We keep getting asked by training centres for a six-axis motion platform to carry a simulator cabin: flight deck, ship's bridge or truck cab. They want one machine for all three, about 10 a year. It has to carry a 4,000 kg cabin and give at least 1,000 mm of heave. From mid height, one axis at a time, it should surge and sway 700 mm each way, roll and pitch 18 degrees each way and yaw 25 degrees each way. Heave speed is 0.5 m/s, and heave acceleration 0.5 g with the full cabin.

It stands indoors on a flat concrete floor with cable trenches and no pit, inside a 6 m circle. The cabin's mounting face may be no higher than 2.9 m when parked, because that's where the gangways are. Cabins bolt down with 24 M16 screws on a 1,610 mm circle, with two opposite 12 mm dowels on the same circle. Cables and a technician have to come up through the middle, so leave 1.2 m clear. The halls have 400 V three-phase and air at 8 bar, and a crane that lifts 1.5 t. There are classrooms next door, so no oil on the floor.

People ride in it. If the mains fails it has to stay where it is, then come down under control. If one axis runs away at full speed, the machine must survive; replacing a part or two afterwards is fine. A general machining and welding shop will build it. Nothing the size of the platform fits on their mills, and they have no furnace, so that sort of work goes out.

# The design

## What the cabin asks of the machine

I expect about 1.25 t of steel above the legs: a 0.9 t frame and three corner joints of nearly 0.12 t. With the cabin that is 5.3 t, or 52 kN. Heave at 0.5 g adds 26 kN. Tilted and off centre, one actuator carries far more than its share. I estimate 27 kN standing load in the worst pose without other support, still to be tested.

## Six legs, and who carries the weight

| Choice | Sized at the brief's limits | Verdict |
|---|---|---|
| Stacked slides and gimbal | a 1.2 m hole through stages that slide 700 mm each way needs 2.6 m openings below | loses |
| Six hydraulic legs | 50 mm bore at 160 bar gives 31 kN; six at 0.44 m/s take 312 l/min, 83 kW from a constant-pressure pack | loses, also on oil |
| Six electric legs alone | 11.3 kN each when level, 27 kN at worst, against 24.7 kN rated | overheats in bad poses |
| Six electric legs, three air balancers | 2.8 kN each when level | chosen |

Lower joints lie at 2,175 mm radius in pairs 280 mm apart, upper joints at 1,585 mm in pairs 230 mm apart, turned 60 degrees. A leg is 2,700 mm between joints when parked and 3,700 mm when extended. It stands 50 degrees above the floor parked and 62 degrees raised. The middle stays open.

## Balancers that help but never lift

A 160 mm bore at 7 bar pushes 20,106 mm² x 0.7 = 14.1 kN. Three lean 22 degrees when parked and give 39 kN upward, 75% of the weight. A 125 mm bore gives only 46%. A 200 mm bore gives 61 kN at that pressure and would lift the loaded platform. The regulator is set to the cabin, down to 2 bar when empty.

The rod is 50 mm. Treated as rod over the longest 3,707 mm between pivots, it buckles at 46 kN, 3.3 times the load. A 40 mm rod has a factor of only 1.35.

## The leg drive

| Leg slide | Needed | Given |
|---|---|---|
| Speed | 0.44 m/s for 0.5 m/s heave at the top | 500 mm/s at 1,875 rpm |
| Torque at 0.5 g, top of travel | 22 N m for 7.8 kN, with the leg's own 60 kg of rod and piston, plus 63 N m for about 0.037 kg m² of rotor and screw | 70 N m rated, 140 peak |
| Force | 27 kN at worst, vented | 24.7 kN rated, 49.5 peak; 9% short for steady lifting, but vented legs are only lowered, which takes at most 69 of the motor's 70 N m |
| Holding | 27 kN | 100 N m x 2π / 16 mm = 39 kN |
| Buckling, whole leg taken as rod | 49.5 kN | 234 kN at 3,700 mm |

The screw is 50 x 16. A 10 mm lead needs 2,650 rpm, over the motor's 2,000. A 20 mm lead drops the rated force to 19.8 kN. At 1,875 rpm the motor's 11 kW leaves 56 N m for continuous work.

The motor sits in line and turns the screw directly. Beside the barrel it would save about 430 mm of length, but need a belt and 424 mm of width next to its twin. The 2.9 m limit leaves room for the longer leg.

Two opposed 31308 tapered bearings take push and pull. When parked, 1.1 m of screw is free beyond the nut. As a cantilever it whirls near 1,760 rpm, below running speed, so a bearing in an acetal guide steadies its tip inside the rod. The rod turns slightly with the nut; the controller corrects the length.

## Joints and end stops

Each leg end has a pitch pin crossing a roll shaft. The peak force bends the 65 mm journal with 49.5 kN x 94 mm / 26,961 mm³ = 173 MPa, and its 1.5 mm fillet sees 405 MPa, so the knuckles are 42CrMo4. Their fatigue life at that fillet must be worked out before release.

For a runaway, each end has a 5 mm buffer stroke and a honeycomb ring that crushes 70 mm at 44 kN. Together they absorb 90 + 3,080 = 3,170 J. I estimate 3,020 J for one unbraked leg in the worst pose without air. The 150 J in hand are gone if the drive pushes at its 49.5 kN peak for another 3 mm. That peak also beats the rings' 44 kN, and a drive that has failed may ignore its own limit inputs. So the limit sensors open a contactor between drive and motor, through the cabinet's safety relay; a broken sensor lead opens it too. Every 10 ms until it opens let the drive push 5 mm further and add 250 J, which the rings can't take yet. Before release they must be resized to the contactor's opening time, within the strength of the joints and the gaps at full overrun, and one tested at full speed.

## A frame faced after welding

The frame is a 208 mm deep box with 6.35 mm skins, walls and ribs. Welding pulls it out of flat, so corner pads start at 25.4 mm and payload pads at 19.05 mm. After stress relief they are faced to 21 and 15 mm. Furnace and large mill are outside work.

## Pieces, materials and processes

At ten machines a year, stock plate and bar need no dies or patterns.

| Pieces | Material | Process and what it asks |
|---|---|---|
| Floor and foot plates, soles, corner plates | S355 | laser cut, then drilled; flat outlines |
| Floor and corner blocks | S355 | milled; each bearing bored from its own side |
| Knuckles, trunnions, cross pins | 42CrMo4 | turned from pre-hardened bar; flats milled where needed |
| Forks, lugs | C45 | milled; both ears of a fork bored in line |
| Brake, stator and bearing housings, front head | 6061-T6 | turned; registers centre the motor stack |
| Barrel, leg rod | S355 | tube; barrel honed, rod ground and chromed after welding |
| Tip guide, rod bush | acetal, phosphor bronze | turned |
| Frame skins, walls, ribs | S355 | laser cut; outer walls bent, inner walls rolled |
| Air barrels | 6063-T6 | sawn tube, honed and hard anodised |
| Air rods | C45 | threaded bar, ground and chromed |
| Balancer caps, air pistons | 6061-T6 | turned; caps squared on the mill |

Motors, screws, brakes, encoders, bearings, seals, buffers, crush rings, valves and service props are bought.

## Cables and air

Each leg has a power cable and a signal cable, both 16 mm. They leave the terminal box, loop through a clamp on the bearing housing and hang to keyed plugs at the trench. Two thin leads serve the limit sensors. Each balancer has one hose, ending at a dump valve that vents it when current fails. The cabinet with drives and battery, and the air tanks, stand apart and are still to be designed.

## Putting it up and keeping it running

Floor plates are anchored first, then stations, legs, corner joints and balancers. The frame follows as a 0.9 t lift, then valves, cables and hoses. Grease nipples serve the shaft bearings, thrust bearings, nut and rod bush. Brake and encoder sit under the motor, so reaching them means taking the leg off. I accept that for a closed housing. But five legs can't hold the platform, and with the cabin on, its 5.3 t is beyond the hall's crane. So three screw props go under the frame before a leg is unpinned, each below a corner rib, 1,065 mm from the centre. They reach 2,328 mm and are rated for 60 kN each at that height, against 52 kN for the whole weight. With a centred cabin the weight lies inside their triangle, so the platform can't sink without pressing on a prop, and the five braked legs steady it sideways. The balancers are vented and the sixth leg's brake is lifted first, so that its load passes to the props before its pins are drawn. If that brake no longer lifts, the motor turns the screw down against it, with up to 140 N m against 100. The props aren't in the model yet. They need solid concrete, clear of the trenches, and take up floor and storage space. They must be loaded with the 5.3 t before release.

## Check against the brief

| Target | Verdict |
|---|---|
| 10 a year | processes need no dedicated dies; not shown until the shop's hours for each machine are added up |
| 4,000 kg cabin | met with the cabin level and centred, 2.8 kN a leg against 24.7 rated; worst pose and frame stiffness to be tested |
| Heave 1,000 mm | met, 1,200 mm |
| Surge and sway 700 mm each way | met, about 800 mm in the worst direction |
| Roll and pitch 18 degrees | met, about 22 |
| Yaw 25 degrees | met, about 31 |
| Heave 0.5 m/s | met, 0.57 at the top and 0.65 at the bottom |
| Heave 0.5 g | to be tested; 85 of 140 N m by calculation |
| 6 m circle, no pit | met, 5.26 m over the floor plates |
| Face under 2.9 m | met, 2.57 m |
| 1.2 m opening | met, 1.48 m |
| Cabin bolts and dowels | met, 24 M16 and opposite 12 mm dowel holes on the 1,610 mm circle |
| 400 V, 8 bar | met; balancers use 7 bar |
| 1.5 t crane | met for the machine, in separate lifts of 0.9 t at most; a 4 t cabin needs a bigger crane, and the buyer has yet to say where that comes from |
| No oil | no hydraulic oil, but not met for grease: what the relief fittings and seals let out can drip before it is wiped off at service, so they need catch cups, which the model lacks |
| Mains failure | brakes hold 39 kN against an estimated 27; lowering on the cabinet's battery to be tested |
| One axis runs away | not met until the crush rings are resized for the drive's push before the contactor opens, and tested; even without that push, the estimate leaves only 5% of energy in hand |

Weak spots remain. The model still has the 44 kN crush rings. If all six legs run away together, some extreme poses need the brakes as well as the crush rings. The brakes have no hand release, so a dead motor calls for a controlled rescue with the other five. The closest gap at full overrun is estimated at 2.6 mm, between a balancer lug and a bottom cap, and must be proved on the first machine.

design.py (build123d, millimetres) builds the pieces and their assembly, and ends with product, the parts list, where each made piece names the folder of its shop programs. Its other words: bodies: what moves as one, the first standing still; joins: how the copies of a body hold; joints: a tree, each at 0 in the pose drawn; loops: pins that close a linkage; couples: gears, screws, belts and cables; cables: drawn only; order: each copy with the way it comes from, and how far; show: about six seconds of the product at work; stands: false if it is held, hung or bolted down; mounted: what a wall, door or bench holds; carries: the load of its use; yearly: how many are made in a year; spec: the ratings, loads, sizes and flows of such a product; drives: what moves each axis; tools: tool points with their payload. Part 1 of 4:

FILE: design.py
"""Six-axis motion platform: six in-line ball screw legs and three air balancers under a welded frame."""

import math
from collections import namedtuple

from build123d import *


# Layout
STATIONS = (210, 330, 90)  # floor blocks and balancers; the frame's corners lie 60 degrees on
LOW_R, LOW_T = 2175, 140  # lower joints: radius, half the spacing of a pair
TOP_R, TOP_T = 1585, 115  # upper joints
LEG_L = 2700  # between the joints, parked
STROKE, LEAD, PAYLOAD, AIR_BAR = 1000, 16, 4000, 7  # mm, mm a turn, kg, bar
FOOT_R, HEAD_R = 1773, 928  # balancer joints

# Stock plate
SKIN, PLATE, HEAVY, LID_T = 6.35, 19.05, 25.4, 3.04
FACED, PAD_T = 21, 15  # seats of the frame, milled from HEAVY and PLATE once it is welded and stress relieved: 4 of stock covers 3 of warp
GASKET_T, GASKET_GAP = 1.5, 1.25  # rubber sheet, free and squeezed
BREAK, REGISTER = 0.5, 0.15  # lead-in on turned edges; play of the large spigots
PITCH = {3: 0.5, 4: 0.7, 5: 0.8, 6: 1, 8: 1.25, 10: 1.5, 12: 1.75, 16: 2, 20: 2.5, 24: 3}
CLEAR = {3: 3.2, 4: 4.5, 5: 5.5, 6: 6.6, 8: 9, 10: 11, 12: 13.5, 16: 17.5, 20: 22, 24: 28}
HEADS = {3: (5.5, 2.5), 4: (7, 3), 5: (8.5, 4), 6: (10, 5), 8: (13, 6), 10: (16, 8), 12: (18, 10), 16: (24, 14), 20: (30, 17)}  # ISO 4762: head, key
SINK = 2.24  # ISO 10642 head over its thread
LOCK_T, SHIM_T = 3.4, 1  # wedge-lock washers M16; shim packs


def grid(xs, ys):
    return [(x, y) for x in xs for y in ys]


def polar(r, angle):
    return (r * math.cos(math.radians(angle)), r * math.sin(math.radians(angle)))


def circle_of(d, count, start=0):
    return [polar(d / 2, start + 360 * k / count) for k in range(count)]


# Tapered roller bearings to ISO 355: width over all, of the cone and of the cup; the raceway's two ends
Taper = namedtuple("Taper", "name bore outer width cone cup big small")
NEAR, FAR = Taper("33013", 65, 100, 27, 27, 21, 93, 84), Taper("33010", 50, 80, 24, 24, 19, 75, 67)
CROSS, THRUST = Taper("32006 X", 30, 55, 17, 17, 13, 50, 44), Taper("31308", 40, 90, 25.25, 23, 17, 83, 68)

# Floor station
PLATE_R, PLATE_L, PLATE_W = 2350, 510, 700
ANCHORS = [p for p in grid((-220, 0, 220), (-318, 0, 318)) if p != (0, 0)]
SOLE_L, SOLE_W = 370, 580
SOLE_BOLTS = grid((-135, 0, 135), (-245, 245))
BLOCK_L, BLOCK_W, BLOCK_H, BLOCK_AXIS, BLOCK_EDGE = 220, 406, 146, 65, 2  # a riser gives the rest of its height
NOTCH, NOTCH_L, BLOCK_BEVEL = 45, 56, 10  # room for the motors' end plates and terminal boxes, with the legs at their full overrun
BLOCK_SCREWS, BLOCK_DOWELS = grid((-80, 80), (-70, 0, 70)), grid((0,), (-60, 60))
DOWEL_D, DOWEL_L, LONG_DOWEL_L, DOWEL_IN = 16, 40, 70, 20

# Knuckle joints, along the shaft from the joint's centre. The leg's 49.5 kN peak bends the near journal with 173 MPa, 405 in its fillet
BALL_R, BALL_W, FLAT_END, NECK_D, CENTRE_D = 50, 54, 64, 75, 6
NEAR_JOURNAL, FAR_SEAT, ROOT_R = NEAR.bore + 0.02, FAR.outer - 0.02, 1.5  # m5; N7; the fillet at the shoulder
RING_Z, FACE_Z, BEARING_Z, NUT_Z, WASHER_Z = 82, 90, 94, 226, 192  # the far bearing ends at the locknut below, at the washer above
RELIEF_D, SHOULDER_D, SHOULDER_W, WASHER_WAY = 90, 73, 12, 100  # each cup stands on a shoulder of its block
NEAR_DEPTH, FAR_JOURNAL_L = BEARING_Z + NEAR.width - FACE_Z, FAR.cone + 3
RELIEF_Z, STUB_END = NUT_Z - 4, WASHER_Z + 3
GREASE_Z, CORNER_GREASE_Z = 160, 140
COVER_Z, COVER_T, COVER_D, COVER_SPIGOT, RING_D = FACE_Z + BLOCK_L, 16, 120, 5, 106
COVER_SCREWS, BACK_SCREWS = (circle_of(102, 6, start) for start in (0, 90))  # in the covers' and in the blocks' frames
SEAL_D, SEAL_W = 90, 8
WASHER_D, WASHER_T, END_SHIM_T, HEEL_SEAL_D, HEEL_SEAT_L = 65, 14, 2, 85, 9  # a lip seal runs on the end washer
WASHER_RECESS = STUB_END + END_SHIM_T - WASHER_Z
CLIP_D, CLIP_BORE, CLIP_T, CLIP_GROOVE, PIN_SEAL_W = 58, 49, 2, 2.15, 7  # the circlip lies between the cross pin's two cups
PIN_BORE, PIN_BEARING_W = CROSS.outer - 0.02, 2 * CROSS.width + CLIP_T  # N7
EAR_D, PIN_HEAD_D, PIN_HEAD_T, SLEEVE_T, SLEEVE_FLOOR = 38, 54, 6, 8, 43

# Forks, along the leg from the pin
FORK_X, FORK_Y, FORK_GAP, FORK_ROOT, FORK_EDGE = 84, 110, 60, 10, 2
FOOT_FORK_L, FOOT_THROAT, ROD_FORK_L, ROD_THROAT = 90, 55, 150, 80
ROD_FORK_FLANK = ((-FORK_X / 2, 10), (-22, 70))  # slim toward the corner block
FORK_SCREWS = grid((-26, 26), (-40, 40))
PILOT_D, PILOT_H, CLOCK_X, CLOCK_D, CLOCK_L = 36, 5, 27, 8, 20
ROD_FORK_SEAT, AIR_FORK_SEAT, FORK_COUNTERBORE = 110, 67, 32  # under the central screw's head

# Leg, along its axis from the lower joint
END_PLATE_T = 22
BRAKE_HOUSING_Z, SHIELD_Z, STATOR_HOUSING_Z, BEARING_HOUSING_Z, FLANGE_Z = FOOT_FORK_L + END_PLATE_T, 245, 270, 540, 640
MOTOR_D, MOTOR_BORE, SPIGOT_H, FLANGE_D, FLANGE_T = 246, 192, 5, 268, 30
MOTOR_BOLTS = circle_of(222, 6, 30)
RIB_FIRST, RIB_PITCH, RIB_COUNT, RIB_GROOVE, RIB_DEPTH = 38, 58, 4, 8, 4
FLUTES, FLUTE_W, FLUTE_DEPTH, FLUTE_END = (-48, -24, 0, 24, 48), 9.525, 7, 42
STATOR_Z, STATOR_L, STATOR_D, STATOR_BORE, ROTOR_D, ROTOR_BORE = 384, 150, 200, 128, 126, 80
DOG_D, DOG_L, STATOR_KEYWAY = 7, 5, 3
HUB_BORE, HUB_SEAT, KEY_W, KEY_H, KEY_L, KEY_Z, KEYWAY = 35, 100, 10, 8, 70, 399, 3.3
BRAKE_Z, BRAKE_D, BRAKE_BORE, BRAKE_KEY_Z, BRAKE_KEY_L = 189, 162, 24, 212, 28
BRAKE_PILOT, BRAKE_PILOT_H, BRAKE_HUB_Z = 80, 3, 243
BRAKE_SCREWS, ENCODER_SCREWS = circle_of(145, 3, 60), circle_of(70, 2, 90)
ENCODER_Z, ENCODER_TAB, ENCODER_LEAF, HUB_FLOOR, TAIL_Z = 145, 4, 0.5, 12, 165
LEAD_HOLE_R, LEAD_HOLE_D = 87, 14
SMALL_D, SMALL_RACE, SMALL_SEAT, SMALL_W = 25, 33.6, 52, 15  # 6205
TAIL_BEARING_Z, TAIL_FLOAT = STATOR_HOUSING_Z + SPIGOT_H - SMALL_W, 1  # its outer ring is tight when cold, and slides as the housings warm up
TAIL_SEAT = SMALL_SEAT - 0.015  # K6
THRUST_Z, THRUST_LIP, WINDING_ROOM = 587, 72, 22
THRUST_MID = THRUST_Z + THRUST.width  # the two cones meet here, between the screw's collar and the locknut
MOTOR_SEAL_D, MOTOR_SEAL_SEAT, MOTOR_SEAL_W = 38, 72, 10  # keeps grease from motor and brake
CAP_T, CAP_SCREWS, CAP_SCREW_Z, CAP_COUNTERBORE = 15, circle_of(126, 4, 45), 569.5, 15
FEED_TURN, DRAIN_TURN, DRAIN_Z, THRUST_PORT = 120, 180, 578, 10  # grease goes in between the thrust cups, and out above the motor's seal; M10 x 1
# Each drive's safety monitor brakes a leg that is too fast to stop within its stroke. If that fails, a limit sensor trips as the buffer is met.
# Unbraked at 500 mm/s, a leg brings 890 J when level and 1480 J at most; with the work of weight and balancers over the overrun it is 2510 J in the worst pose, and 3020 J without air.
# A polyurethane buffer takes slow touches and the parked weight. The crush ring behind it takes 3080 J at an even 44 kN, under the drive's peak force, and is renewed after a runaway.
BUFFER_D, BUFFER_BORE, BUFFER_H, BUFFER_STROKE, BUFFER_PILOT, CRUSH_H, CRUSH_STROKE = 155, 115, 10, 5, 20, 100, 70
TRIP, RUN_OUT = 10, 5  # from the stroke's ends to the sensors' centres and to the buffers
OVERRUN = RUN_OUT + BUFFER_STROKE + CRUSH_STROKE  # joints and balancers have room for it, with any legs at either end
SCREW_D, TIP_D, TIP_GROOVE = 50, 72.5, 55
BALL_NUT_D, BALL_NUT_L, BALL_FLANGE_D, BALL_FLANGE_T = 75, 134, 110, 16  # DIN 69051
BALL_NUT_SCREWS = [polar(93 / 2, group + a) for group in (90, 270) for a in (-45, -15, 15, 45)]  # its hole pattern 2
PISTON_Z = FLANGE_Z + CAP_T + CRUSH_H + BUFFER_H + RUN_OUT
PISTON_D, PISTON_L, PISTON_WAIST, PISTON_HUB, SKIRT, SEAT_END, SOCKET_Z = 165, 228, 120, 104, 28, 70, 168
ROD_THREAD, ROD_PITCH, ROD_THREAD_L, SOCKET_THREAD_L, STOP_THREAD_L, THREAD_RELIEF = 85, 2, 92, 35, 28, 4
ROD_GAP = ROD_PITCH / 2  # the piston is backed off by up to a turn, until its key screw finds the rod's pocket
PISTON_KEY_Z, PISTON_KEY_L, KEY_POCKET_D, KEY_POCKET, LOCK_AT = 213, 20, 9.5, 2.5, 45  # the pocket leaves the dog room for that turn, and under 2 degrees of play each way
SCREW_END_Z = PISTON_Z + SOCKET_Z + STROKE + OVERRUN + 24  # the tip guide never leaves the rod
GREASE_WAY, GREASE_R, ROD_VENT, PISTON_VENT, PISTON_VENTS = 6, 46.5, 8, 12, circle_of(140, 4, 45)
WEAR_RINGS, WEAR_W, WEAR_BORE = (32, 132), 25, 163
BARREL_Z, BARREL_D, BARREL_BORE, BARREL_END_Z, BARREL_MOUTH = 665, 177.8, 166, 2420, 1.5
COLLAR_Z, COLLAR_BAND, COLLAR_WAIST, HEAD_Z, HEAD_D, HEAD_T, NOSE_Z = 2262, 63, 208, 2435, 220, 30, 2280
HEAD_SCREWS = circle_of(193, 8, 22.5)
ROD_D, ROD_BORE, PLUG_T = 88, 73.02, 68  # ground from 88.9 tube
WELD_ROOT_D, WELD_GAP = 74.5, 4  # a low step on the plug keeps the weld's root open, and melts into it
ROD_Z, PLUG_Z = PISTON_Z + SOCKET_Z + ROD_GAP, LEG_L - ROD_FORK_L - PLUG_T
STOP_D, STOP_T, STOP_PILOT, STOP_PILOT_H, SPANNER_HOLE = 162, 20, 94, 4, 10
STOP_Z, STOP_END_Z = PISTON_Z + PISTON_L, NOSE_Z - CRUSH_H - BUFFER_H - RUN_OUT - STROKE
STOP_L = STOP_END_Z - STOP_Z
BUSH_D, BUSH_L, WIPER_D, WIPER_W = 98, 90, 100, 8
HEAD_GREASE_Z, BUSH_GROOVE, BUSH_HOLE = 12, 5, 4
SENSORS_Z = (PISTON_Z - TRIP, STOP_END_Z + STROKE + TRIP)  # the piston trips one, the stop collar the other; both are free over the whole stroke
NIPPLE_Z, BREATHER_Z, PORT_L, TIES_Z = PISTON_Z + 95, 2190, 5.5, (1000, 1550, 2100)
CLAMP_Z, CLAMP_FLAT, CLAMP_SEAT, CLAMP_TURN, CLAMP_H, CLAMP_PITCH = 565, 120, 32, 60, 44, 20

# Terminal box: x along the leg, z away from it
BOX_Z, BOX_FLAT, BOX_L, BOX_W, BOX_H, BOX_WALL, BOX_EDGE, BOX_CORNER = 192, 115, 150, 120, 72, 6, 8, 14
BOX_BASE, GASKET_W, LID_Z = BOX_FLAT + GASKET_GAP, 86, BOX_H + GASKET_GAP
BOX_SCREWS, LID_SCREWS = grid((-55, 55), (-28, 28)), grid((-68, 68), (-53, 53))
BOX_HOLE_X, BOX_HOLE_D, RAIL_W, RAIL_H = -8, 30, 11, 8
BOX_ROOM = (BOX_L - 2 * BOX_WALL, BOX_W - 2 * BOX_WALL)
BOX_RAILS = (BOX_ROOM[0], BOX_ROOM[1] - 2 * RAIL_W)
GLANDS, GLAND_Z, SMALL_GLANDS, SMALL_GLAND_Z = (-21, 21), 50, (-11, 11), 23
BOARD_X, BOARD_L, BOARD_W, BOARD_T = 33, 46, 104, 1.6
BOARD_SCREWS, BOARD_PITCH, SOCKET_TOP = grid((-17, 17), (-48, 48)), 3.5, BOX_WALL + RAIL_H + BOARD_T + 7
SOCKETS = {"cabinet": (0, -26.25), "lower limit": (15, -26.25), "upper limit": (15, 7), "brake": (-14, -12.25), "encoder": (-14, -1.75)}  # pin 1
TERMINAL_X, TERMINAL_H, TERMINAL_SCREWS = -36, 30, grid((0,), (-34, 34))
EARTH, EARTH_WINDOW, TAG_T, TAG_L, EARTH_LOCK_T = (-59, -12), (14, 38, 6), 1, 17, 1.8  # the earth screw stands in the motor's housing
BOX_FOOT_D = 12  # the box stands on four bare feet, which reach through its gasket

# Corner block: x outward from the joints, z down from its plate
WEDGE_AXIS, WEDGE_H, WEDGE_TOP, WEDGE_BOTTOM = 82, 146, 470, 360
WEDGE_IN, WEDGE_HEEL, WEDGE_OUT, WEDGE_KNEE, POCKET_D = -262, -194, -25, 69, 150
WEDGE_LEAN = math.degrees(math.atan2((WEDGE_TOP - WEDGE_BOTTOM) / 2, WEDGE_H))
WEDGE_BEVEL, CHIN_R, CHIN_TURN = 22, 54, 18  # room for the forks at full overrun: a bevel down each side, and one under each seat
WEDGE_SCREWS, WEDGE_DOWELS = grid((-215, -120), (-200, 0, 200)), grid((-168,), (-200, 200))
CORNER_X, CORNER_L, CORNER_W = -155, 390, 530
CORNER_PAD_W, PAD_MARGIN = 500, 10
CORNER_BOLTS = grid((18,), (-230, 0, 230)) + grid((-325,), (-230, -115, 0, 115, 230))
CORNER_DOWELS = grid((18,), (-120, 120))

# Frame: x toward a corner
FRAME_R, FRAME_HALF, CREASE_R, FRAME_H, OPENING_R, WALL_BEND, WALL_GAP, SEAM = 1630, 323, 1240, 208, 770, 10, 1, 0.05
WEB_H = FRAME_H - 2 * SKIN
RIB_ANGLE, RIB_HOLE, VENT_R, VENT_D = 9, 100, 1100, 12
CORNER_RIB_L, SIDE_RIB_L = 867, 456.8  # from wall to wall
CORNER_TABS, SIDE_TABS, TAB_L, TAB_H, TAB_PLAY = 4, 2, 70, 4, 0.4  # the ribs are plug welded through the top plates
TAP_ROOM = 18  # holes in the skins behind the threads of pads and ring
PAYLOAD_BORE, PAYLOAD_D, PAYLOAD_PCD = 1480, 1680, 1610
PADS, PAD_R, PAD_L, PAD_W, PAYLOAD_DOWEL_D = 12, 795, 56, 260, 12  # the payload stands on raised pads, two bolts to each
PAYLOAD_HOLES = circle_of(PAYLOAD_PCD, 2 * PADS, 90 / PADS)
LOWER_BORE, LOWER_D = 1510, 1880
PEDESTAL_L, PEDESTAL_W, PEDESTAL_H, PEDESTAL_WALL, PEDESTAL_CORNER, PEDESTAL_LEDGE = 152.4, 304.8, 76, 7.94, 16, 2

# Balancer, along its axis from the lower joint (ISO 15552, bore 160, with a heavy rod against buckling)
FOOT_PLATE, FOOT_ANCHORS = 330, grid((-115, 115), (-115, 115))
LUG_T, LUG_L, LUG_W, LUG_BASE, LUG_WEB, LUG_AXIS, LUG_R = 87, 110, 94, 14, 32, 55, 30
LUG_SCREWS = grid((-38, 38), (-32, 32))
JOURNAL_D, JOURNAL_BUSH, ARM_D, EYE_R, EYE_W, EYE_BUSH, BUSH_W = 25, 28, 34, 38, 34.6, 39, 30
LUG_BUSH_L, THRUST_FLANGE_D, THRUST_FLANGE_T = 21.5, 35, 1.5
CLEVIS, CLEVIS_GAP, CLEVIS_PIN, CLEVIS_L, CLEVIS_THROAT = 70, 35, 35, 144, 72  # ISO 8140
AIR_FORK_L, AIR_THROAT, AIR_ROOT = 85, 46, 8
CAP_SQUARE, CAP_ROUND, BOTTOM_CAP_T, TOP_CAP_T, CAP_SPIGOT, CAP_NOSE = 180, 240, 60, 70, 14, 40
TIE_RODS, TIE_D, TIE_OUT = grid((-70, 70), (-70, 70)), 16, 20
AIR_D, AIR_BORE, AIR_L, MOUTH, MOUTH_L = 171.45, 160, 1690, 0.4, 4  # the tube is too long for the lathe, so its lead-ins are ground, and shallow
AIR_Z = AIR_FORK_L + BOTTOM_CAP_T
AIR_ROD_D, AIR_ROD_L, AIR_THREAD, AIR_THREAD_L, AIR_ENGAGED, AIR_NUT = 50, 1850, 36, 78, 54, 18
AIR_PISTON_L, AIR_PISTON_THREAD, AIR_SEAL_Z, AIR_RING_Z, AIR_RING_BORE = 78, 57, 14, 46, 157
PORT_D, PORT_PITCH, PORT_CORE, PORT_R, AIR_WAY = 26.44, 1.814, 24.5, 50, 22  # G3/4
AIR_BUSH_D, AIR_BUSH_L, AIR_WIPER_D = 55, 40, 60
VALVE_L, VALVE_W, VALVE_H, VALVE_COIL, VALVE_FOOT, VALVE_ANCHORS = 70, 56, 40, 40, 5, grid((0,), (-38, 38))

# Heights that follow from the sizes
BLOCK_Z = PLATE + 2 * HEAVY
LOW_Z = BLOCK_Z + BLOCK_AXIS
BLOCK_R = LOW_R + FACE_Z + BLOCK_L / 2


def spot(angle, r, t, z):
    """A point by radius, tangential offset and height, at an angle about the machine's axis."""
    return Vector(r, t, z).rotate(Axis.Z, angle)


TOP_Z = LOW_Z + math.sqrt(LEG_L**2 - (spot(60, TOP_R, -TOP_T, 0) - spot(0, LOW_R, LOW_T, 0)).length ** 2)
FRAME_Z = TOP_Z + WEDGE_AXIS + HEAVY + FACED
FOOT_Z, AIR_HEAD_Z = PLATE + LUG_AXIS, FRAME_Z - PEDESTAL_H - FACED - LUG_AXIS
AIR_SPAN = math.hypot(FOOT_R - HEAD_R, AIR_HEAD_Z - FOOT_Z)
AIR_ROD_Z = AIR_SPAN - CLEVIS_L + AIR_ENGAGED - AIR_ROD_L
AIR_PISTON_Z = AIR_ROD_Z + AIR_ENGAGED - AIR_PISTON_L

UP, DOWN = (Align.CENTER, Align.CENTER, Align.MIN), (Align.CENTER, Align.CENTER, Align.MAX)
FLIP = Rot(0, 180, 0)


# Features and sketches that many pieces share


class Drilled(BasePartObject):
    """A plain hole, from the face down."""

    def __init__(self, d, depth):
        super().__init__(Solid.make_cylinder(d / 2, depth, Plane.XY.offset(-depth)), mode=Mode.SUBTRACT)


class Bored(BasePartObject):
    """A seat with a lead-in at its mouth."""

    def __init__(self, d, depth):
        mouth = Solid.make_cone(d / 2 - 1, d / 2 + BREAK, 1 + BREAK, Plane.XY.offset(-1 - BREAK))
        super().__init__(mouth + Solid.make_cylinder(d / 2, depth, Plane.XY.offset(-depth)), mode=Mode.SUBTRACT)


class Tapped(BasePartObject):
    """A thread at its major diameter; the core hole runs on for two pitches, or to its own depth."""

    def __init__(self, d, depth, pitch=None, core_depth=None, core=None):
        pitch = pitch or PITCH[d]
        deep = core_depth or depth + 2 * pitch
        thread = Solid.make_cylinder(d / 2, depth, Plane.XY.offset(-depth))
        super().__init__(thread + Solid.make_cylinder((core or round(d - pitch + 0.01, 1)) / 2, deep, Plane.XY.offset(-deep)), mode=Mode.SUBTRACT)


class Sunk(BasePartObject):
    """A clearance hole with the countersink for an ISO 10642 screw."""

    def __init__(self, d, depth):
        rim, r = SINK * d / 2 + 0.1, CLEAR[d] / 2
        cone = Solid.make_cone(r, rim, rim - r, Plane.XY.offset(r - rim))
        super().__init__(cone + Solid.make_cylinder(r, depth, Plane.XY.offset(-depth)), mode=Mode.SUBTRACT)


def top(z):
    """A face that looks up."""
    return Pos(0, 0, z)


def under(z):
    """A face that looks down; x and y stay as they are in a symmetric pattern."""
    return Pos(0, 0, z) * Rot(180, 0, 0)


def side(x, y=0, z=0):
    """A face that looks along +x."""
    return Pos(x, y, z) * Rot(0, 90, 0)


def pattern(face, points):
    return [face * Pos(*p) for p in points]


def section(*corners, edge=BREAK):
    """Half the section of a round piece, from (diameter, z) taken anticlockwise. Outside corners get a chamfer: a third number is its size."""
    points = [Vector(c[0] / 2, c[1]) for c in corners]
    outline = []
    for k, p in enumerate(points):
        back, on = (points[k - 1] - p).normalized(), (points[(k + 1) % len(points)] - p).normalized()
        size = corners[k][2] if len(corners[k]) > 2 else edge
        square = on.cross(back).Z > 0.999 and p.X > 0
        outline += [p + back * size, p + on * size] if square and size else [p]
    with BuildSketch(Plane.XZ) as half:
        Polygon(*outline, align=None)
    return half.sketch


def ring_section(outer, bore, length, edge=BREAK):
    return section((bore, 0), (outer, 0), (outer, length), (bore, length), edge=edge)


def make_ring(outer, bore, length, edge=BREAK):
    with BuildPart() as ring:
        revolve(ring_section(outer, bore, length, edge), Axis.Z)
    return ring.part


def hexagon(flats, z=0):
    with BuildSketch(Plane.XY.offset(z)) as sketch:
        RegularPolygon(flats / 2, 6, major_radius=False)
    return sketch.sketch


def plate_outline(length, width, corner=6, x=0):
    with BuildSketch() as sketch:
        with Locations((x, 0)):
            RectangleRounded(length, width, corner)
    return sketch.sketch


# Floor stations


def make_floor_plate():
    with BuildPart() as plate:
        extrude(plate_outline(PLATE_L, PLATE_W), PLATE)
        with Locations(*pattern(top(PLATE), ANCHORS)):
            Drilled(CLEAR[24], PLATE)
        with Locations(*pattern(top(PLATE), SOLE_BOLTS)):
            Drilled(16, PLATE)  # M16
    return plate.part


def make_block_sole():
    block = Pos(BLOCK_R - PLATE_R, 0)
    with BuildPart() as sole:
        extrude(plate_outline(SOLE_L, SOLE_W, 12), HEAVY)
        with Locations(*pattern(top(HEAVY), SOLE_BOLTS)):
            Drilled(CLEAR[16], HEAVY)
        with Locations(*pattern(block * under(0), BLOCK_SCREWS)):
            Sunk(12, HEAVY)
        with Locations(*pattern(block * top(HEAVY), BLOCK_DOWELS)):
            Drilled(DOWEL_D, HEAVY)
    return sole.part


def make_block_riser():
    with BuildPart() as riser:
        extrude(plate_outline(BLOCK_L, BLOCK_W, BLOCK_EDGE), HEAVY)
        with Locations(*pattern(top(HEAVY), BLOCK_SCREWS)):
            Drilled(CLEAR[12], HEAVY)
        with Locations(*pattern(top(HEAVY), BLOCK_DOWELS)):
            Drilled(CLEAR[DOWEL_D], HEAVY)
    return riser.part


def make_floor_block():
    ends = [Rot(0, 0, turn) * side(BLOCK_L / 2, y, BLOCK_AXIS) for turn in (0, 180) for y in (-LOW_T, LOW_T)]
    with BuildPart() as block:
        Box(BLOCK_L, BLOCK_W, BLOCK_H, align=UP)
        chamfer(block.edges().filter_by(Plane.YZ), BLOCK_EDGE)
        with Locations(*[Pos(-BLOCK_L / 2, y, BLOCK_H) * Rot(45, 0, 0) for y in (-BLOCK_W / 2, BLOCK_W / 2)]):
            for length, size in ((NOTCH_L, NOTCH), (BLOCK_L, BLOCK_BEVEL)):
                Box(2 * length, size * math.sqrt(2), size * math.sqrt(2), mode=Mode.SUBTRACT)
        with Locations(*ends[:2]):
            Bored(RELIEF_D, COVER_Z - NUT_Z)
            with Locations(*BACK_SCREWS):
                Tapped(6, 14)
        with Locations(*[end * top(NUT_Z - COVER_Z) for end in ends[:2]]):
            Drilled(FAR_SEAT, FAR.width)
        with Locations(*ends[2:]):
            Bored(NEAR.outer, NEAR_DEPTH)
            Drilled(RELIEF_D, NUT_Z - FAR.width - SHOULDER_W - FACE_Z)
            Drilled(SHOULDER_D, BLOCK_L)
        with Locations(*pattern(under(0), BLOCK_SCREWS)):
            Tapped(12, 28)
        with Locations(*pattern(under(0), BLOCK_DOWELS)):
            Drilled(DOWEL_D, DOWEL_IN + 2)
        with Locations(top(BLOCK_H)):
            Tapped(12, 24)
            with Locations(*grid((LOW_R + GREASE_Z - BLOCK_R,), (-LOW_T, LOW_T))):
                Tapped(8, 10, 1, core_depth=BLOCK_H - BLOCK_AXIS - RELIEF_D / 2 + 2)
    return block.part


def make_block_cover():
    with BuildPart() as cover:
        revolve(section((0, -COVER_SPIGOT), (RELIEF_D - 0.1, -COVER_SPIGOT), (RELIEF_D - 0.1, 0), (COVER_D, 0), (COVER_D, COVER_T, 2), (0, COVER_T)), Axis.Z)
        with Locations(*pattern(top(COVER_T), COVER_SCREWS)):
            Sunk(6, COVER_T)
    return cover.part


# Knuckle joints


def knuckle_section(far_end, *stub):
    """A ball on a neck, the near bearing's journal, a taper down to the far bearing's, then the stub's corners."""
    shaft = (NEAR_JOURNAL, BEARING_Z), (NEAR_JOURNAL, BEARING_Z + NEAR.cone), (FAR.bore, far_end - FAR_JOURNAL_L), *stub
    with BuildSketch(Plane.XZ) as half:
        Circle(BALL_R)
        split(bisect_by=Plane.YZ)
        add(Plane.XZ.to_local_coords(section((0, 0), (NECK_D, 0, 0), (NECK_D, BEARING_Z), *shaft).face()))
        fillet(half.vertices().sort_by_distance((NEAR_JOURNAL / 2, BEARING_Z))[0], ROOT_R)
    return half.sketch


def floor_knuckle_section():
    d, relief, end = FAR.bore, RELIEF_Z, NUT_Z + 14  # M50 x 1.5 for the locknut, which sets the preload
    return knuckle_section(NUT_Z, (d, relief, 0), (47.6, relief), (47.6, relief + 4), (d, relief + 4, 0), (d, end, 1.2), (CENTRE_D, end), (0, end - 0.866 * CENTRE_D))


def corner_knuckle_section():
    return knuckle_section(WASHER_Z, (FAR.bore, STUB_END, 1), (0, STUB_END))


def knuckle(half, tapped_at=None):
    face = Rot(-90, 0, 0) * top(BALL_W / 2)
    with BuildPart() as part:
        revolve(half, Axis.Z)
        with Locations(face, Rot(0, 0, 180) * face):
            Box(3 * BALL_R, 2 * FLAT_END, BALL_R, align=UP, mode=Mode.SUBTRACT)
            Bored(PIN_BORE, BALL_W / 2)
        with Locations(Rot(-90, 0, 0) * top(CLIP_GROOVE / 2)):
            Drilled(CLIP_D, CLIP_GROOVE)  # DIN 472 groove
        if tapped_at:
            with Locations(top(tapped_at)):
                Tapped(16, 28)
    return part.part


def make_floor_knuckle():
    return knuckle(floor_knuckle_section())


def make_corner_knuckle():
    return knuckle(corner_knuckle_section(), STUB_END)


def make_seal_ring():
    """Carries the lip seal, and is pressed in until the near cup is home on its shoulder. A puller gets behind its collar; z = 0 is its outer face."""
    collar, lip, length = FACE_Z - RING_Z - 2, BEARING_Z - RING_Z - 1, BEARING_Z + NEAR.width - NEAR.cup - RING_Z
    spigot, room = NEAR.outer + 0.08, NEAR.big + 2
    with BuildPart() as ring:
        revolve(section((SEAL_D, 0), (RING_D, 0, 3), (RING_D, collar), (spigot, collar), (spigot, length), (room, length), (room, lip),
                        (NECK_D + 4, lip), (NECK_D + 4, SEAL_W), (SEAL_D, SEAL_W)), Axis.Z)
    return ring.part


def make_end_washer():
    """Centred on the knuckle's end, so that the heel seal runs true on its rim."""
    recess = FAR.bore + 0.04
    with BuildPart() as washer:
        revolve(section((recess, 0), (WASHER_D, 0), (WASHER_D, WASHER_T, 2), (CLEAR[16], WASHER_T, 0), (CLEAR[16], WASHER_RECESS, 0), (recess, WASHER_RECESS)), Axis.Z)
    return washer.part


def make_cross_pin():
    """Its bolt passes right through, so that bolt and pin draw out to the same side."""
    ear, shoulder, end = -FORK_Y / 2, -PIN_BEARING_W / 2, 40
    with BuildPart() as pin:
        revolve(section((CLEAR[12], ear - PIN_HEAD_T, 0), (PIN_HEAD_D, ear - PIN_HEAD_T, 1.5), (PIN_HEAD_D, ear), (EAR_D - 0.02, ear), (EAR_D - 0.02, shoulder, 1),
                        (CROSS.bore, shoulder), (CROSS.bore, end, 1), (CLEAR[12], end, 0)), Axis.Z)
    return pin.part


def make_pin_sleeve():
    """Clamps the bearing's cones against the pin's shoulder, and fills the second ear."""
    ear, shoulder, floor = FORK_Y / 2, PIN_BEARING_W / 2, SLEEVE_FLOOR
    with BuildPart() as sleeve:
        revolve(section((CROSS.bore + 0.04, shoulder), (EAR_D - 0.02, shoulder, 1), (EAR_D - 0.02, ear), (PIN_HEAD_D, ear), (PIN_HEAD_D, ear + SLEEVE_T, 1.5),
                        (CLEAR[12], ear + SLEEVE_T, 0), (CLEAR[12], floor, 0), (CROSS.bore + 0.04, floor)), Axis.Z)
    return sleeve.part


def fork_outline(width, length, flank=()):
    left = [(-width / 2, 0), *flank]
    with BuildSketch(Plane.XZ) as sketch:
        with BuildLine():
            Polyline(*left, (left[-1][0], length), (width / 2, length), (width / 2, 0))
            ThreePointArc((width / 2, 0), (0, -width / 2), (-width / 2, 0))
        make_face()
        if flank:
            fillet([sketch.vertices().sort_by_distance(corner)[0] for corner in flank], 30)
    return sketch.sketch


def fork_slot(gap, throat, root):
    with BuildSketch(Plane.YZ) as sketch:
        with Locations((0, throat)):
            RectangleRounded(gap, 2 * throat + 2 * root, root, align=(Align.CENTER, Align.MAX))
    return sketch.sketch


def fork(width, across, gap, length, throat, root, ear, seat=None, flank=()):
    """Two ears on a base with a pilot; it is held by one screw in its throat and a dowel, or by four screws from behind."""
    with BuildPart() as part:
        extrude(fork_outline(width, length, flank), across / 2, both=True)
        faces = part.faces().sort_by(Axis.Y)
        chamfer([e for f in (faces[0], faces[-1]) for e in f.edges()], FORK_EDGE)
        extrude(fork_slot(gap, throat, root), width, both=True, mode=Mode.SUBTRACT)
        with Locations(Rot(-90, 0, 0) * top(across / 2), Rot(90, 0, 0) * top(across / 2)):
            Bored(ear, across / 2)
        with Locations(top(length)):
            Bored(PILOT_D, PILOT_H + 1)
            if seat:
                Drilled(CLEAR[20], length)
                with Locations((CLOCK_X, 0)):
                    Drilled(CLOCK_D, CLOCK_L / 2 + 2)
            else:
                with Locations(*FORK_SCREWS):
                    Tapped(12, 22)
        if seat:
            with Locations(top(seat)):
                Drilled(FORK_COUNTERBORE, seat)
    return part.part


FOOT_FORK = (FORK_X, FORK_Y, FORK_GAP, FOOT_FORK_L, FOOT_THROAT, FORK_ROOT, EAR_D)
ROD_FORK = (FORK_X, FORK_Y, FORK_GAP, ROD_FORK_L, ROD_THROAT, FORK_ROOT, EAR_D, ROD_FORK_SEAT, ROD_FORK_FLANK)
CYLINDER_FORK = (CLEVIS, CLEVIS, CLEVIS_GAP, AIR_FORK_L, AIR_THROAT, AIR_ROOT, CLEVIS_PIN, AIR_FORK_SEAT)


def make_foot_fork():
    return fork(*FOOT_FORK)


def make_rod_fork():
    return fork(*ROD_FORK)


def make_cylinder_fork():
    return fork(*CYLINDER_FORK)


# Motor


def make_end_plate():
    t, spigot = END_PLATE_T, MOTOR_BORE - REGISTER
    with BuildPart() as plate:
        revolve(section((0, -PILOT_H), (PILOT_D - 0.04, -PILOT_H), (PILOT_D - 0.04, 0), (MOTOR_D, 0, 3), (MOTOR_D, t), (spigot, t), (spigot, t + SPIGOT_H), (0, t + SPIGOT_H)), Axis.Z)
        with Locations(*pattern(under(0), MOTOR_BOLTS)):
            Drilled(CLEAR[10], t)
        with Locations(*pattern(top(t + SPIGOT_H), FORK_SCREWS)):
            Drilled(CLEAR[12], t + SPIGOT_H)
    return plate.part


def make_brake_housing():
    """A cup round brake and encoder; its roof is the motor's lower bearing shield, and centres the brake."""
    length, roof, seat = (z - BRAKE_HOUSING_Z for z in (STATOR_HOUSING_Z, SHIELD_Z, TAIL_BEARING_Z - TAIL_FLOAT))
    spigot, crown, recess = MOTOR_BORE - REGISTER, length + SPIGOT_H, roof + BRAKE_PILOT_H + 0.5
    flat = Pos(BOX_FLAT, 0, BOX_Z - BRAKE_HOUSING_Z) * Rot(0, 90, 0) * Rot(0, 0, 180)
    with BuildPart() as housing:
        revolve(section((MOTOR_BORE, 0), (MOTOR_D, 0), (MOTOR_D, length), (spigot, length), (spigot, crown), (TAIL_SEAT, crown), (TAIL_SEAT, seat),
                        (46, seat, 0), (46, recess, 0), (BRAKE_PILOT + 0.04, recess), (BRAKE_PILOT + 0.04, roof), (MOTOR_BORE, roof)), Axis.Z)
        with Locations(*pattern(top(length), MOTOR_BOLTS)):
            Drilled(CLEAR[10], length)
        with Locations(*pattern(under(roof), BRAKE_SCREWS)):
            Tapped(8, 18)
        with Locations(top(crown) * Pos(LEAD_HOLE_R, 0)):
            Drilled(LEAD_HOLE_D, crown - roof)
        with Locations(flat):
            Box(2 * length, BOX_W, 10, align=UP, mode=Mode.SUBTRACT)
            with Locations(*BOX_SCREWS):
                Tapped(6, 15)
            with Locations(EARTH):
                Tapped(5, 12)
            with Locations((BOX_HOLE_X, 0)):
                Drilled(BOX_HOLE_D, 26)
    return housing.part


def flute_floor(y):
    return round(math.sqrt((MOTOR_D / 2) ** 2 - y * y) - FLUTE_DEPTH)


STATOR_SCREW = Rot(0, 0, 90) * side(STATOR_D / 2, 0, STATOR_Z + STATOR_L / 2)


def make_stator_housing():
    """It is warmed to 150 C and shrunk onto the stator; a set screw stands in the stator's keyway."""
    length, shoulder, root = BEARING_HOUSING_Z - STATOR_HOUSING_Z, STATOR_Z - STATOR_HOUSING_Z, MOTOR_D - 2 * RIB_DEPTH
    grooves = []
    for k in range(RIB_COUNT):
        a, b = RIB_FIRST + k * RIB_PITCH - RIB_GROOVE / 2, RIB_FIRST + k * RIB_PITCH + RIB_GROOVE / 2
        grooves += [(MOTOR_D, a, 0), (root, a), (root, b), (MOTOR_D, b, 0)]
    with BuildPart() as housing:
        revolve(section((MOTOR_BORE, 0), (MOTOR_D, 0, 2), *grooves, (MOTOR_D, length, 2), (STATOR_D, length), (STATOR_D, shoulder), (MOTOR_BORE, shoulder, 0)), Axis.Z)
        with Locations(*pattern(top(length), MOTOR_BOLTS), *pattern(under(0), MOTOR_BOLTS)):
            Tapped(10, 24)
        with Locations(top(-STATOR_HOUSING_Z) * STATOR_SCREW * top((MOTOR_D - STATOR_D) / 2)):
            Drilled(10, 30)  # M10
        with BuildSketch(*[Plane(Rot(0, 0, turn) * side(flute_floor(y), y, length / 2)) for turn in (0, 180) for y in FLUTES]):
            SlotOverall(length - 2 * FLUTE_END, FLUTE_W)
        extrude(amount=2 * FLUTE_DEPTH, mode=Mode.SUBTRACT)
    return housing.part


def make_rotor_hub():
    length, collar, relief = STATOR_L + 6, 92, 60
    with BuildPart() as hub:
        revolve(section((HUB_BORE, 0), (ROTOR_BORE - 0.06, 0), (ROTOR_BORE - 0.06, STATOR_L), (collar, STATOR_L), (collar, length), (relief, length), (relief, HUB_SEAT), (HUB_BORE, HUB_SEAT, 0)), Axis.Z)
        Box(HUB_BORE / 2 + KEYWAY, KEY_W, HUB_SEAT, align=(Align.MIN, Align.CENTER, Align.MIN), mode=Mode.SUBTRACT)  # DIN 6885
    return hub.part


THRUST_FEED = Rot(0, 0, FEED_TURN) * side(FLANGE_D / 2, 0, THRUST_MID - BEARING_HOUSING_Z)
THRUST_DRAIN = Rot(0, 0, DRAIN_TURN) * side(MOTOR_D / 2, 0, DRAIN_Z - BEARING_HOUSING_Z)


def make_bearing_housing():
    """Old grease leaves the upper thrust bearing through the cap, and the lower one through a relief valve, which keeps the pressure off the motor's seal."""
    length, seat, screws = (z - BEARING_HOUSING_Z for z in (FLANGE_Z, THRUST_Z, CAP_SCREW_Z))
    spigot, room, step, seal = STATOR_D - REGISTER, 190, 50, WINDING_ROOM + MOTOR_SEAL_W
    with BuildPart() as housing:
        revolve(section((room, -SPIGOT_H), (spigot, -SPIGOT_H), (spigot, 0), (MOTOR_D, 0), (MOTOR_D, step), (FLANGE_D, step, 3), (FLANGE_D, length), (BARREL_BORE - REGISTER, length),
                        (BARREL_BORE - REGISTER, length + SPIGOT_H), (THRUST.outer, length + SPIGOT_H), (THRUST.outer, seat), (THRUST_LIP, seat),
                        (THRUST_LIP, seal + 4), (66, seal + 4), (66, seal), (MOTOR_SEAL_SEAT, seal), (MOTOR_SEAL_SEAT, WINDING_ROOM), (room, WINDING_ROOM)), Axis.Z)
        with Locations(*pattern(top(length), MOTOR_BOLTS)):
            Drilled(CLEAR[10], length)
        with Locations(*pattern(under(WINDING_ROOM), CAP_SCREWS)):
            Drilled(CLEAR[8], length)
            Drilled(CAP_COUNTERBORE, screws - WINDING_ROOM)
        with Locations(side(CLAMP_FLAT, 0, CLAMP_Z - BEARING_HOUSING_Z)):
            Box(CLAMP_SEAT, 80, 10, align=UP, mode=Mode.SUBTRACT)
            Tapped(8, 16)
        for port, wall in ((THRUST_FEED, FLANGE_D - THRUST.outer), (THRUST_DRAIN, MOTOR_D - THRUST_LIP)):
            with Locations(port):
                Tapped(THRUST_PORT, 8, 1, core_depth=wall / 2 + 4)
    return housing.part


def make_bearing_cap():
    """Preloads the thrust bearings through a shim pack and carries the lower buffer; z = 0 lies on the housing's spigot."""
    reach, t, pilot, bore = FLANGE_Z + SPIGOT_H - THRUST_Z - 2 * THRUST.width - SHIM_T, CAP_T - SPIGOT_H, BUFFER_BORE - 0.2, 66
    with BuildPart() as cap:
        revolve(section((bore, -reach), (THRUST.outer - 0.1, -reach), (THRUST.outer - 0.1, 0), (158, 0), (158, t), (pilot, t), (pilot, t + BUFFER_PILOT), (bore, t + BUFFER_PILOT)), Axis.Z)
        with Locations(*pattern(top(t), CAP_SCREWS)):
            Drilled(8, t)  # M8
    return cap.part


def earth_window():
    with BuildSketch() as sketch:
        with Locations((EARTH[0], 0)):
            RectangleRounded(*EARTH_WINDOW)
    return sketch.sketch


def make_terminal_box():
    with BuildPart() as box:
        extrude(plate_outline(BOX_L, BOX_W, BOX_EDGE), BOX_H)
        with BuildSketch(Plane.XY.offset(BOX_WALL + RAIL_H)):
            RectangleRounded(*BOX_ROOM, BOX_CORNER)
        extrude(amount=BOX_H, mode=Mode.SUBTRACT)
        with BuildSketch(Plane.XY.offset(BOX_WALL)):  # leaves a rail for the board along each side
            RectangleRounded(*BOX_RAILS, BOX_CORNER)
        extrude(amount=RAIL_H, mode=Mode.SUBTRACT)
        extrude(earth_window(), BOX_WALL, mode=Mode.SUBTRACT)
        with Locations(*BOX_SCREWS):
            Cylinder(BOX_FOOT_D / 2, GASKET_GAP, align=DOWN)
        with Locations(*pattern(top(BOX_H), LID_SCREWS)):
            Tapped(4, 11)
        with Locations(*pattern(top(BOX_WALL + RAIL_H) * Pos(BOARD_X, 0), BOARD_SCREWS)):
            Tapped(3, 8)
        with Locations(top(BOX_WALL)):
            with Locations(*BOX_SCREWS):
                Drilled(CLEAR[6], BOX_WALL + GASKET_GAP)
            with Locations(*pattern(Pos(TERMINAL_X, 0), TERMINAL_SCREWS)):
                Drilled(4, BOX_WALL)  # M4
            with Locations((BOX_HOLE_X, 0)):
                Drilled(BOX_HOLE_D, BOX_WALL)
        with Locations(*[side(BOX_L / 2, y, GLAND_Z) for y in GLANDS]):
            Drilled(25, BOX_WALL)  # M25 x 1.5
        with Locations(*[side(BOX_L / 2, y, SMALL_GLAND_Z) for y in SMALL_GLANDS]):
            Drilled(12, BOX_WALL)  # M12 x 1.5
    return box.part


def make_box_lid():
    with BuildPart() as lid:
        extrude(plate_outline(BOX_L, BOX_W, BOX_EDGE), LID_T)
        with Locations(*pattern(top(LID_T), LID_SCREWS)):
            Drilled(CLEAR[4], LID_T)
    return lid.part


def make_box_gasket():
    """Seals the box to the brake housing, round the leads and every screw."""
    with BuildPart() as gasket:
        extrude(plate_outline(BOX_L, GASKET_W), GASKET_T)
        extrude(earth_window(), GASKET_T, mode=Mode.SUBTRACT)
        with Locations(top(GASKET_T)):
            with Locations(*BOX_SCREWS):
                Drilled(BOX_FOOT_D + 1, GASKET_T)
            with Locations((BOX_HOLE_X, 0)):
                Drilled(BOX_HOLE_D, GASKET_T)
    return gasket.part


def make_lid_gasket():
    with BuildPart() as gasket:
        extrude(plate_outline(BOX_L, BOX_W, BOX_EDGE), GASKET_T)
        extrude(plate_outline(*BOX_ROOM, BOX_CORNER), GASKET_T, mode=Mode.SUBTRACT)
        with Locations(*pattern(top(GASKET_T), LID_SCREWS)):
            Drilled(CLEAR[4], GASKET_T)
    return gasket.part


def make_junction_board():
    with BuildPart() as board:
        Box(BOARD_L, BOARD_W, BOARD_T, align=UP)
        with Locations(*pattern(top(BOARD_T), BOARD_SCREWS)):
            Drilled(CLEAR[3], BOARD_T)
    return board.part


# Barrel and rod


def barrel_ports():
    """Place, thread and pitch of the limit sensors, the plug over the piston's grease nipple, and the breather."""
    return [*[(side(BARREL_D / 2, 0, z), 12, 1) for z in SENSORS_Z], (Rot(0, 0, 180) * side(BARREL_D / 2, 0, NIPPLE_Z), 20, 1.5),
            (Rot(0, 0, 180) * side(BARREL_D / 2, 0, BREATHER_Z), 16, 1.5)]


def make_barrel():
    with BuildPart() as barrel:
        revolve(ring_section(BARREL_D, BARREL_BORE, BARREL_END_Z - BARREL_Z, 0), Axis.Z)
        for place, d, pitch in barrel_ports():
            with Locations(top(-BARREL_Z) * place):
                Drilled(d, 12)
    return barrel.part


def make_barrel_flange():
    """Its bore is honed in line with the barrel's, and leads the piston in."""
    bore, socket, hub, height = BARREL_BORE, BARREL_D + 0.2, 196, 50
    with BuildPart() as flange:
        revolve(section((bore, 0, BARREL_MOUTH), (FLANGE_D, 0), (FLANGE_D, FLANGE_T, 3), (hub, FLANGE_T), (hub, height, 2), (socket, height), (socket, BARREL_Z - FLANGE_Z), (bore, BARREL_Z - FLANGE_Z)), Axis.Z)
        with Locations(*pattern(top(FLANGE_T), MOTOR_BOLTS)):
            Drilled(CLEAR[10], FLANGE_T)
    return flange.part


def make_barrel_collar():
    bore, socket, length, lip = BARREL_BORE, BARREL_D + 0.2, HEAD_Z - COLLAR_Z, BARREL_END_Z - COLLAR_Z
    with BuildPart() as collar:
        revolve(section((socket, 0), (HEAD_D, 0, 3), (HEAD_D, COLLAR_BAND, 2), (COLLAR_WAIST, COLLAR_BAND), (COLLAR_WAIST, length), (bore, length), (bore, lip), (socket, lip)), Axis.Z)
        with Locations(*pattern(top(length), HEAD_SCREWS)):
            Tapped(8, 18)
    return collar.part


HEAD_NIPPLE = side(HEAD_D / 2, 0, HEAD_GREASE_Z)


def make_front_head():
    """z = 0 lies on the collar; its nose reaches down the barrel to carry the upper buffer."""
    nose, pilot, clear, seat = NOSE_Z - HEAD_Z, BUFFER_BORE - 0.2, 92, HEAD_T - WIPER_W - BUSH_L
    with BuildPart() as head:
        revolve(section((clear, nose - BUFFER_PILOT), (pilot, nose - BUFFER_PILOT), (pilot, nose), (BARREL_BORE - 2, nose, 2), (BARREL_BORE - 2, -16), (BARREL_BORE - REGISTER, -14), (BARREL_BORE - REGISTER, 0), (HEAD_D, 0),
                        (HEAD_D, HEAD_T, 3), (WIPER_D, HEAD_T), (WIPER_D, HEAD_T - WIPER_W), (BUSH_D, HEAD_T - WIPER_W, 0), (BUSH_D, seat), (clear, seat, 0)), Axis.Z)
        with Locations(*pattern(top(HEAD_T), HEAD_SCREWS)):
            Drilled(CLEAR[8], HEAD_T)
        with Locations(HEAD_NIPPLE):
            Tapped(8, 8, 1, core_depth=(HEAD_D - BUSH_D) / 2 + 2)
    return head.part


def make_rod_bush():
    """Its bore closes by 0.07 as it is pressed in. Grease passes from the groove outside to the one inside."""
    d, bore, feed = BUSH_D + 0.09, ROD_D + 0.16, BUSH_L + WIPER_W - HEAD_T + HEAD_GREASE_Z
    a, b = feed - BUSH_GROOVE / 2, feed + BUSH_GROOVE / 2
    with BuildPart() as bush:
        revolve(section((bore, 0), (d, 0), (d, a, 0), (BUSH_D - 2, a), (BUSH_D - 2, b), (d, b, 0), (d, BUSH_L), (bore, BUSH_L),
                        (bore, b, 0), (ROD_D + 2, b), (ROD_D + 2, a), (bore, a, 0), edge=1), Axis.Z)
        with Locations(side(d / 2, 0, feed)):
            Drilled(BUSH_HOLE, 8)
    return bush.part


PISTON_NIPPLE = Rot(0, 0, 180) * side(PISTON_WAIST / 2, 0, NIPPLE_Z - PISTON_Z)

PISTON_KEY, STOP_LOCK = (Rot(0, 0, -90) * side(PISTON_HUB / 2, 0, z) for z in (PISTON_KEY_Z, LOCK_AT))
ROD_POCKET = Rot(0, 0, -90) * side(ROD_THREAD / 2, 0, PISTON_Z + PISTON_KEY_Z - ROD_Z)


def piston_section(thread=ROD_THREAD):
    d, waist, hub, (low, high) = PISTON_D, PISTON_WAIST, PISTON_HUB, WEAR_RINGS
    pilot, floor, start, relief = STOP_PILOT + 0.04, PISTON_L - STOP_PILOT_H - 1, SOCKET_Z + SOCKET_THREAD_L, SOCKET_Z + THREAD_RELIEF
    groove = lambda z: [(d, z, 0), (WEAR_BORE, z), (WEAR_BORE, z + WEAR_W), (d, z + WEAR_W, 0)]
    socket = (pilot, PISTON_L), (pilot, floor), (ROD_THREAD + 1, floor, 1), (ROD_THREAD + 1, start), (thread, start, 0), (thread, relief, 0), (ROD_THREAD + 0.5, relief), (ROD_THREAD + 0.5, SOCKET_Z)
    return section((BALL_FLANGE_D + 6, 0), (d, 0, 1), *groove(low), (d, 65, 0), (waist, 65), (waist, 124), (d, 124, 0), *groove(high), (d, 165, 1), (hub, 165), (hub, PISTON_L), *socket,
                   (BALL_NUT_D + 1, SOCKET_Z), (BALL_NUT_D + 1, SEAT_END), (BALL_NUT_D + 0.04, SEAT_END, 0), (BALL_NUT_D + 0.04, SKIRT), (BALL_FLANGE_D + 6, SKIRT))


def make_piston():
    """Carries the ball nut, its grease nipple and two wear rings. Air passes through it, and into the rod.
    Wherever its thread starts, a dog-point screw in the rod's pocket turns the nipple toward the barrel's port; the stop collar then locks the thread."""
    with BuildPart() as piston:
        revolve(piston_section(), Axis.Z)
        with Locations(PISTON_KEY):
            Drilled(10, 12)  # M10
        with Locations(*pattern(under(SKIRT), BALL_NUT_SCREWS)):
            Tapped(10, 22)
        with Locations(PISTON_NIPPLE):
            Tapped(8, 8, 1, core_depth=17)
        with Locations(under(SKIRT) * Pos(-GREASE_R, 0)):
            Drilled(GREASE_WAY, NIPPLE_Z - PISTON_Z - SKIRT + 5)
        with Locations(*pattern(top(PISTON_L), PISTON_VENTS)):
            Drilled(PISTON_VENT, PISTON_L)
        with Locations(side(PISTON_WAIST / 2, 0, NIPPLE_Z - PISTON_Z)):
            Drilled(ROD_VENT, 24)
    return piston.part


def make_rod_tube():
    length = PLUG_Z - ROD_Z
    with BuildPart() as rod:
        revolve(section((ROD_BORE, 0), (ROD_THREAD, 0), (ROD_THREAD, ROD_THREAD_L), (ROD_D, ROD_THREAD_L), (ROD_D, length), (ROD_BORE, length), edge=0), Axis.Z)
        with Locations(ROD_POCKET):
            Drilled(KEY_POCKET_D, KEY_POCKET)
    return rod.part


def stop_collar_section(thread=ROD_THREAD):
    bore, neck = ROD_D + 0.1, STOP_L - STOP_T
    return section((thread, -STOP_PILOT_H, 0), (STOP_PILOT, -STOP_PILOT_H), (STOP_PILOT, 0), (PISTON_HUB, 0), (PISTON_HUB, neck), (STOP_D, neck), (STOP_D, STOP_L, 1), (bore, STOP_L, 1),
                   (bore, STOP_THREAD_L), (thread, STOP_THREAD_L, 0))


def make_stop_collar():
    """The piston's locknut, drawn up with 600 N m by a pin spanner; it centres the piston on the rod's ground skin. Its flange trips the upper sensor and meets the upper buffer."""
    with BuildPart() as collar:
        revolve(stop_collar_section(), Axis.Z)
        with Locations(STOP_LOCK):
            Drilled(8, 12)  # M8
        with Locations(*[Rot(0, 0, turn) * side(STOP_D / 2, 0, STOP_L - STOP_T / 2) for turn in (-90, 90)]):
            Drilled(SPANNER_HOLE, 12)
    return collar.part


def make_rod_plug():
    """Bevelled for a butt weld through the tube's whole wall, with its spigot as backing: the rated force reverses over 27 MPa, and such a weld bears 37 for good.
    One dowel hole clocks the fork of a left leg, the other that of a right leg, each from the pocket for the piston's key screw."""
    spigot, d, crown = ROD_BORE - 0.3, ROD_D - 0.5, PLUG_T + PILOT_H
    groove = (WELD_ROOT_D, 0, 0), (WELD_ROOT_D, WELD_GAP), (d, WELD_GAP + (d - WELD_ROOT_D) / 2)
    with BuildPart() as plug:
        revolve(section((0, -40), (spigot, -40, 2), (spigot, 0), *groove, (d, PLUG_T), (PILOT_D - 0.04, PLUG_T), (PILOT_D - 0.04, crown), (0, crown)), Axis.Z)
        with Locations(top(crown)):
            Tapped(20, 40)
        with Locations(*[Rot(0, 0, hand * FORK_TURN) * Pos(-CLOCK_X, 0, PLUG_T) for hand in (-1, 1)]):
            Drilled(CLOCK_D, CLOCK_L / 2 + 2)
    return plug.part


def make_tip_guide():
    """Rides in the rod's bore and steadies the screw's free end; a circlip keeps it on its bearing."""
    seat, groove, end = SMALL_SEAT - 0.08, SMALL_W + CLIP_GROOVE, SMALL_W + 8
    with BuildPart() as guide:
        revolve(section((46, -8), (TIP_D, -8, 2), (TIP_D, end, 2), (seat, end), (seat, groove, 0), (TIP_GROOVE, groove), (TIP_GROOVE, SMALL_W), (seat, SMALL_W, 0), (seat, 0), (46, 0, 0)), Axis.Z)
    return guide.part


# Corners


def wedge_profile():
    return [(WEDGE_IN, 0), (WEDGE_HEEL, -WEDGE_H), (-FACE_Z, -WEDGE_H), (-FACE_Z, -WEDGE_KNEE), (WEDGE_OUT, 0)]


def make_corner_block():
    seats = [side(-FACE_Z, y, -WEDGE_AXIS) for y in (-TOP_T, TOP_T)]
    with BuildPart() as block:
        with BuildSketch(Plane.XZ):
            Polygon(*wedge_profile(), align=None)
        extrude(amount=WEDGE_TOP / 2, both=True)
        with BuildSketch(Plane.YZ):
            Polygon((-WEDGE_TOP / 2, 0), (-WEDGE_BOTTOM / 2, -WEDGE_H), (WEDGE_BOTTOM / 2, -WEDGE_H), (WEDGE_TOP / 2, 0), align=None)
        extrude(amount=WEDGE_IN, mode=Mode.INTERSECT)
        for hand in (-1, 1):
            y, z = polar(1, -WEDGE_LEAN)
            split(bisect_by=Plane((-FACE_Z - WEDGE_BEVEL, hand * WEDGE_TOP / 2, 0), z_dir=(1, hand * y, z)), keep=Keep.BOTTOM)
            y, z = polar(1, CHIN_TURN - 90)
            split(bisect_by=Plane((-FACE_Z, hand * (TOP_T + CHIN_R * y), CHIN_R * z - WEDGE_AXIS), z_dir=(1, hand * y, z)), keep=Keep.BOTTOM)
        with Locations(*seats):
            Cylinder(POCKET_D / 2, FACE_Z, align=UP, mode=Mode.SUBTRACT)
            Bored(NEAR.outer, NEAR_DEPTH)
            Drilled(RELIEF_D, WASHER_Z - FAR.width - SHOULDER_W - FACE_Z)
            Drilled(SHOULDER_D, -WEDGE_IN)
        with Locations(*[seat * under(FACE_Z - WASHER_Z - HEEL_SEAT_L) for seat in seats]):
            Cylinder(WASHER_WAY / 2, -WEDGE_IN, align=UP, mode=Mode.SUBTRACT)
            Bored(HEEL_SEAL_D, HEEL_SEAT_L)
            Drilled(FAR_SEAT, HEEL_SEAT_L + FAR.width)
        with Locations(*pattern(under(-WEDGE_H), grid((-CORNER_GREASE_Z,), (-TOP_T, TOP_T)))):
            Tapped(8, 10, 1, core_depth=WEDGE_H - WEDGE_AXIS - RELIEF_D / 2 + 2)
        with Locations(*WEDGE_SCREWS):
            Tapped(12, 28)
        with Locations(*WEDGE_DOWELS):
            Drilled(DOWEL_D, DOWEL_IN + 2)
    return block.part


def make_corner_plate():
    with BuildPart() as plate:
        extrude(plate_outline(CORNER_L, CORNER_W, 6, CORNER_X), HEAVY)
        with Locations(top(HEAVY)):
            with Locations(*WEDGE_SCREWS):
                Sunk(12, HEAVY)
            with Locations(*CORNER_BOLTS):
                Drilled(CLEAR[16], HEAVY)
            with Locations(*WEDGE_DOWELS, *CORNER_DOWELS):
                Drilled(DOWEL_D, HEAVY)
    return plate.part


# Frame


def make_corner_pad():
    with BuildPart() as pad:
        extrude(plate_outline(CORNER_L + PAD_MARGIN, CORNER_PAD_W, 6, CORNER_X - PAD_MARGIN / 2), FACED)
        with Locations(*pattern(top(FACED), CORNER_BOLTS)):
            Drilled(16, FACED)  # M16
        with Locations(*pattern(top(FACED), CORNER_DOWELS)):
            Drilled(DOWEL_D, FACED)
    return pad.part


def frame_edge(inset=0, short=0):
    """From crease to crease round one corner: the frame's outline, moved in by inset and cut short at both ends."""
    corner, crease = Vector(FRAME_R, FRAME_HALF), Vector(polar(CREASE_R, 60))
    along = (crease - corner).normalized()
    inward = Vector(-along.Y, along.X)
    bend = corner + Vector(-inset, -inset * math.tan(math.atan2(-along.X, along.Y) / 2))
    end = crease + inward * inset - along * short
    return [(end.X, -end.Y), (bend.X, -bend.Y), (bend.X, bend.Y), (end.X, end.Y)]


def skin_outline(holes):
    """A third of the frame's top or bottom skin, with a vent, and room for the taps that pass through what is welded onto it."""
    with BuildSketch() as outline:
        Polygon((0, 0), *frame_edge(), align=None)
        fillet(outline.vertices().group_by(Axis.X)[-1], WALL_BEND + SKIN)
        Circle(OPENING_R, mode=Mode.SUBTRACT)
        with Locations((VENT_R, 0)):
            Circle(VENT_D / 2, mode=Mode.SUBTRACT)
        with Locations(*holes):
            Circle(TAP_ROOM / 2, mode=Mode.SUBTRACT)
    return outline.sketch


def tab_places(length, count):
    return [length * (k + 0.5) / count for k in range(count)]


def make_deck_plate():
    with BuildPart() as deck:
        extrude(skin_outline([(TOP_R + x, y) for x, y in CORNER_BOLTS + CORNER_DOWELS]), SKIN)
    return deck.part


def make_top_plate():
    """Slots take the corner ribs' tabs, and notches in its two seams those of the side ribs."""
    ribs = ((RIB_ANGLE, tab_places(CORNER_RIB_L, CORNER_TABS)), (60, tab_places(SIDE_RIB_L, SIDE_TABS)))
    with BuildPart() as plate:
        extrude(skin_outline([(x, y) for x, y in PAYLOAD_HOLES if x > PAYLOAD_PCD / 4]), SKIN)
        with Locations(*[Rot(0, 0, hand * angle) * Pos(OPENING_R + SKIN + x, 0) for angle, tabs in ribs for x in tabs for hand in (-1, 1)]):
            Box(TAB_L + 2, SKIN + TAB_PLAY, SKIN, align=UP, mode=Mode.SUBTRACT)
    return plate.part
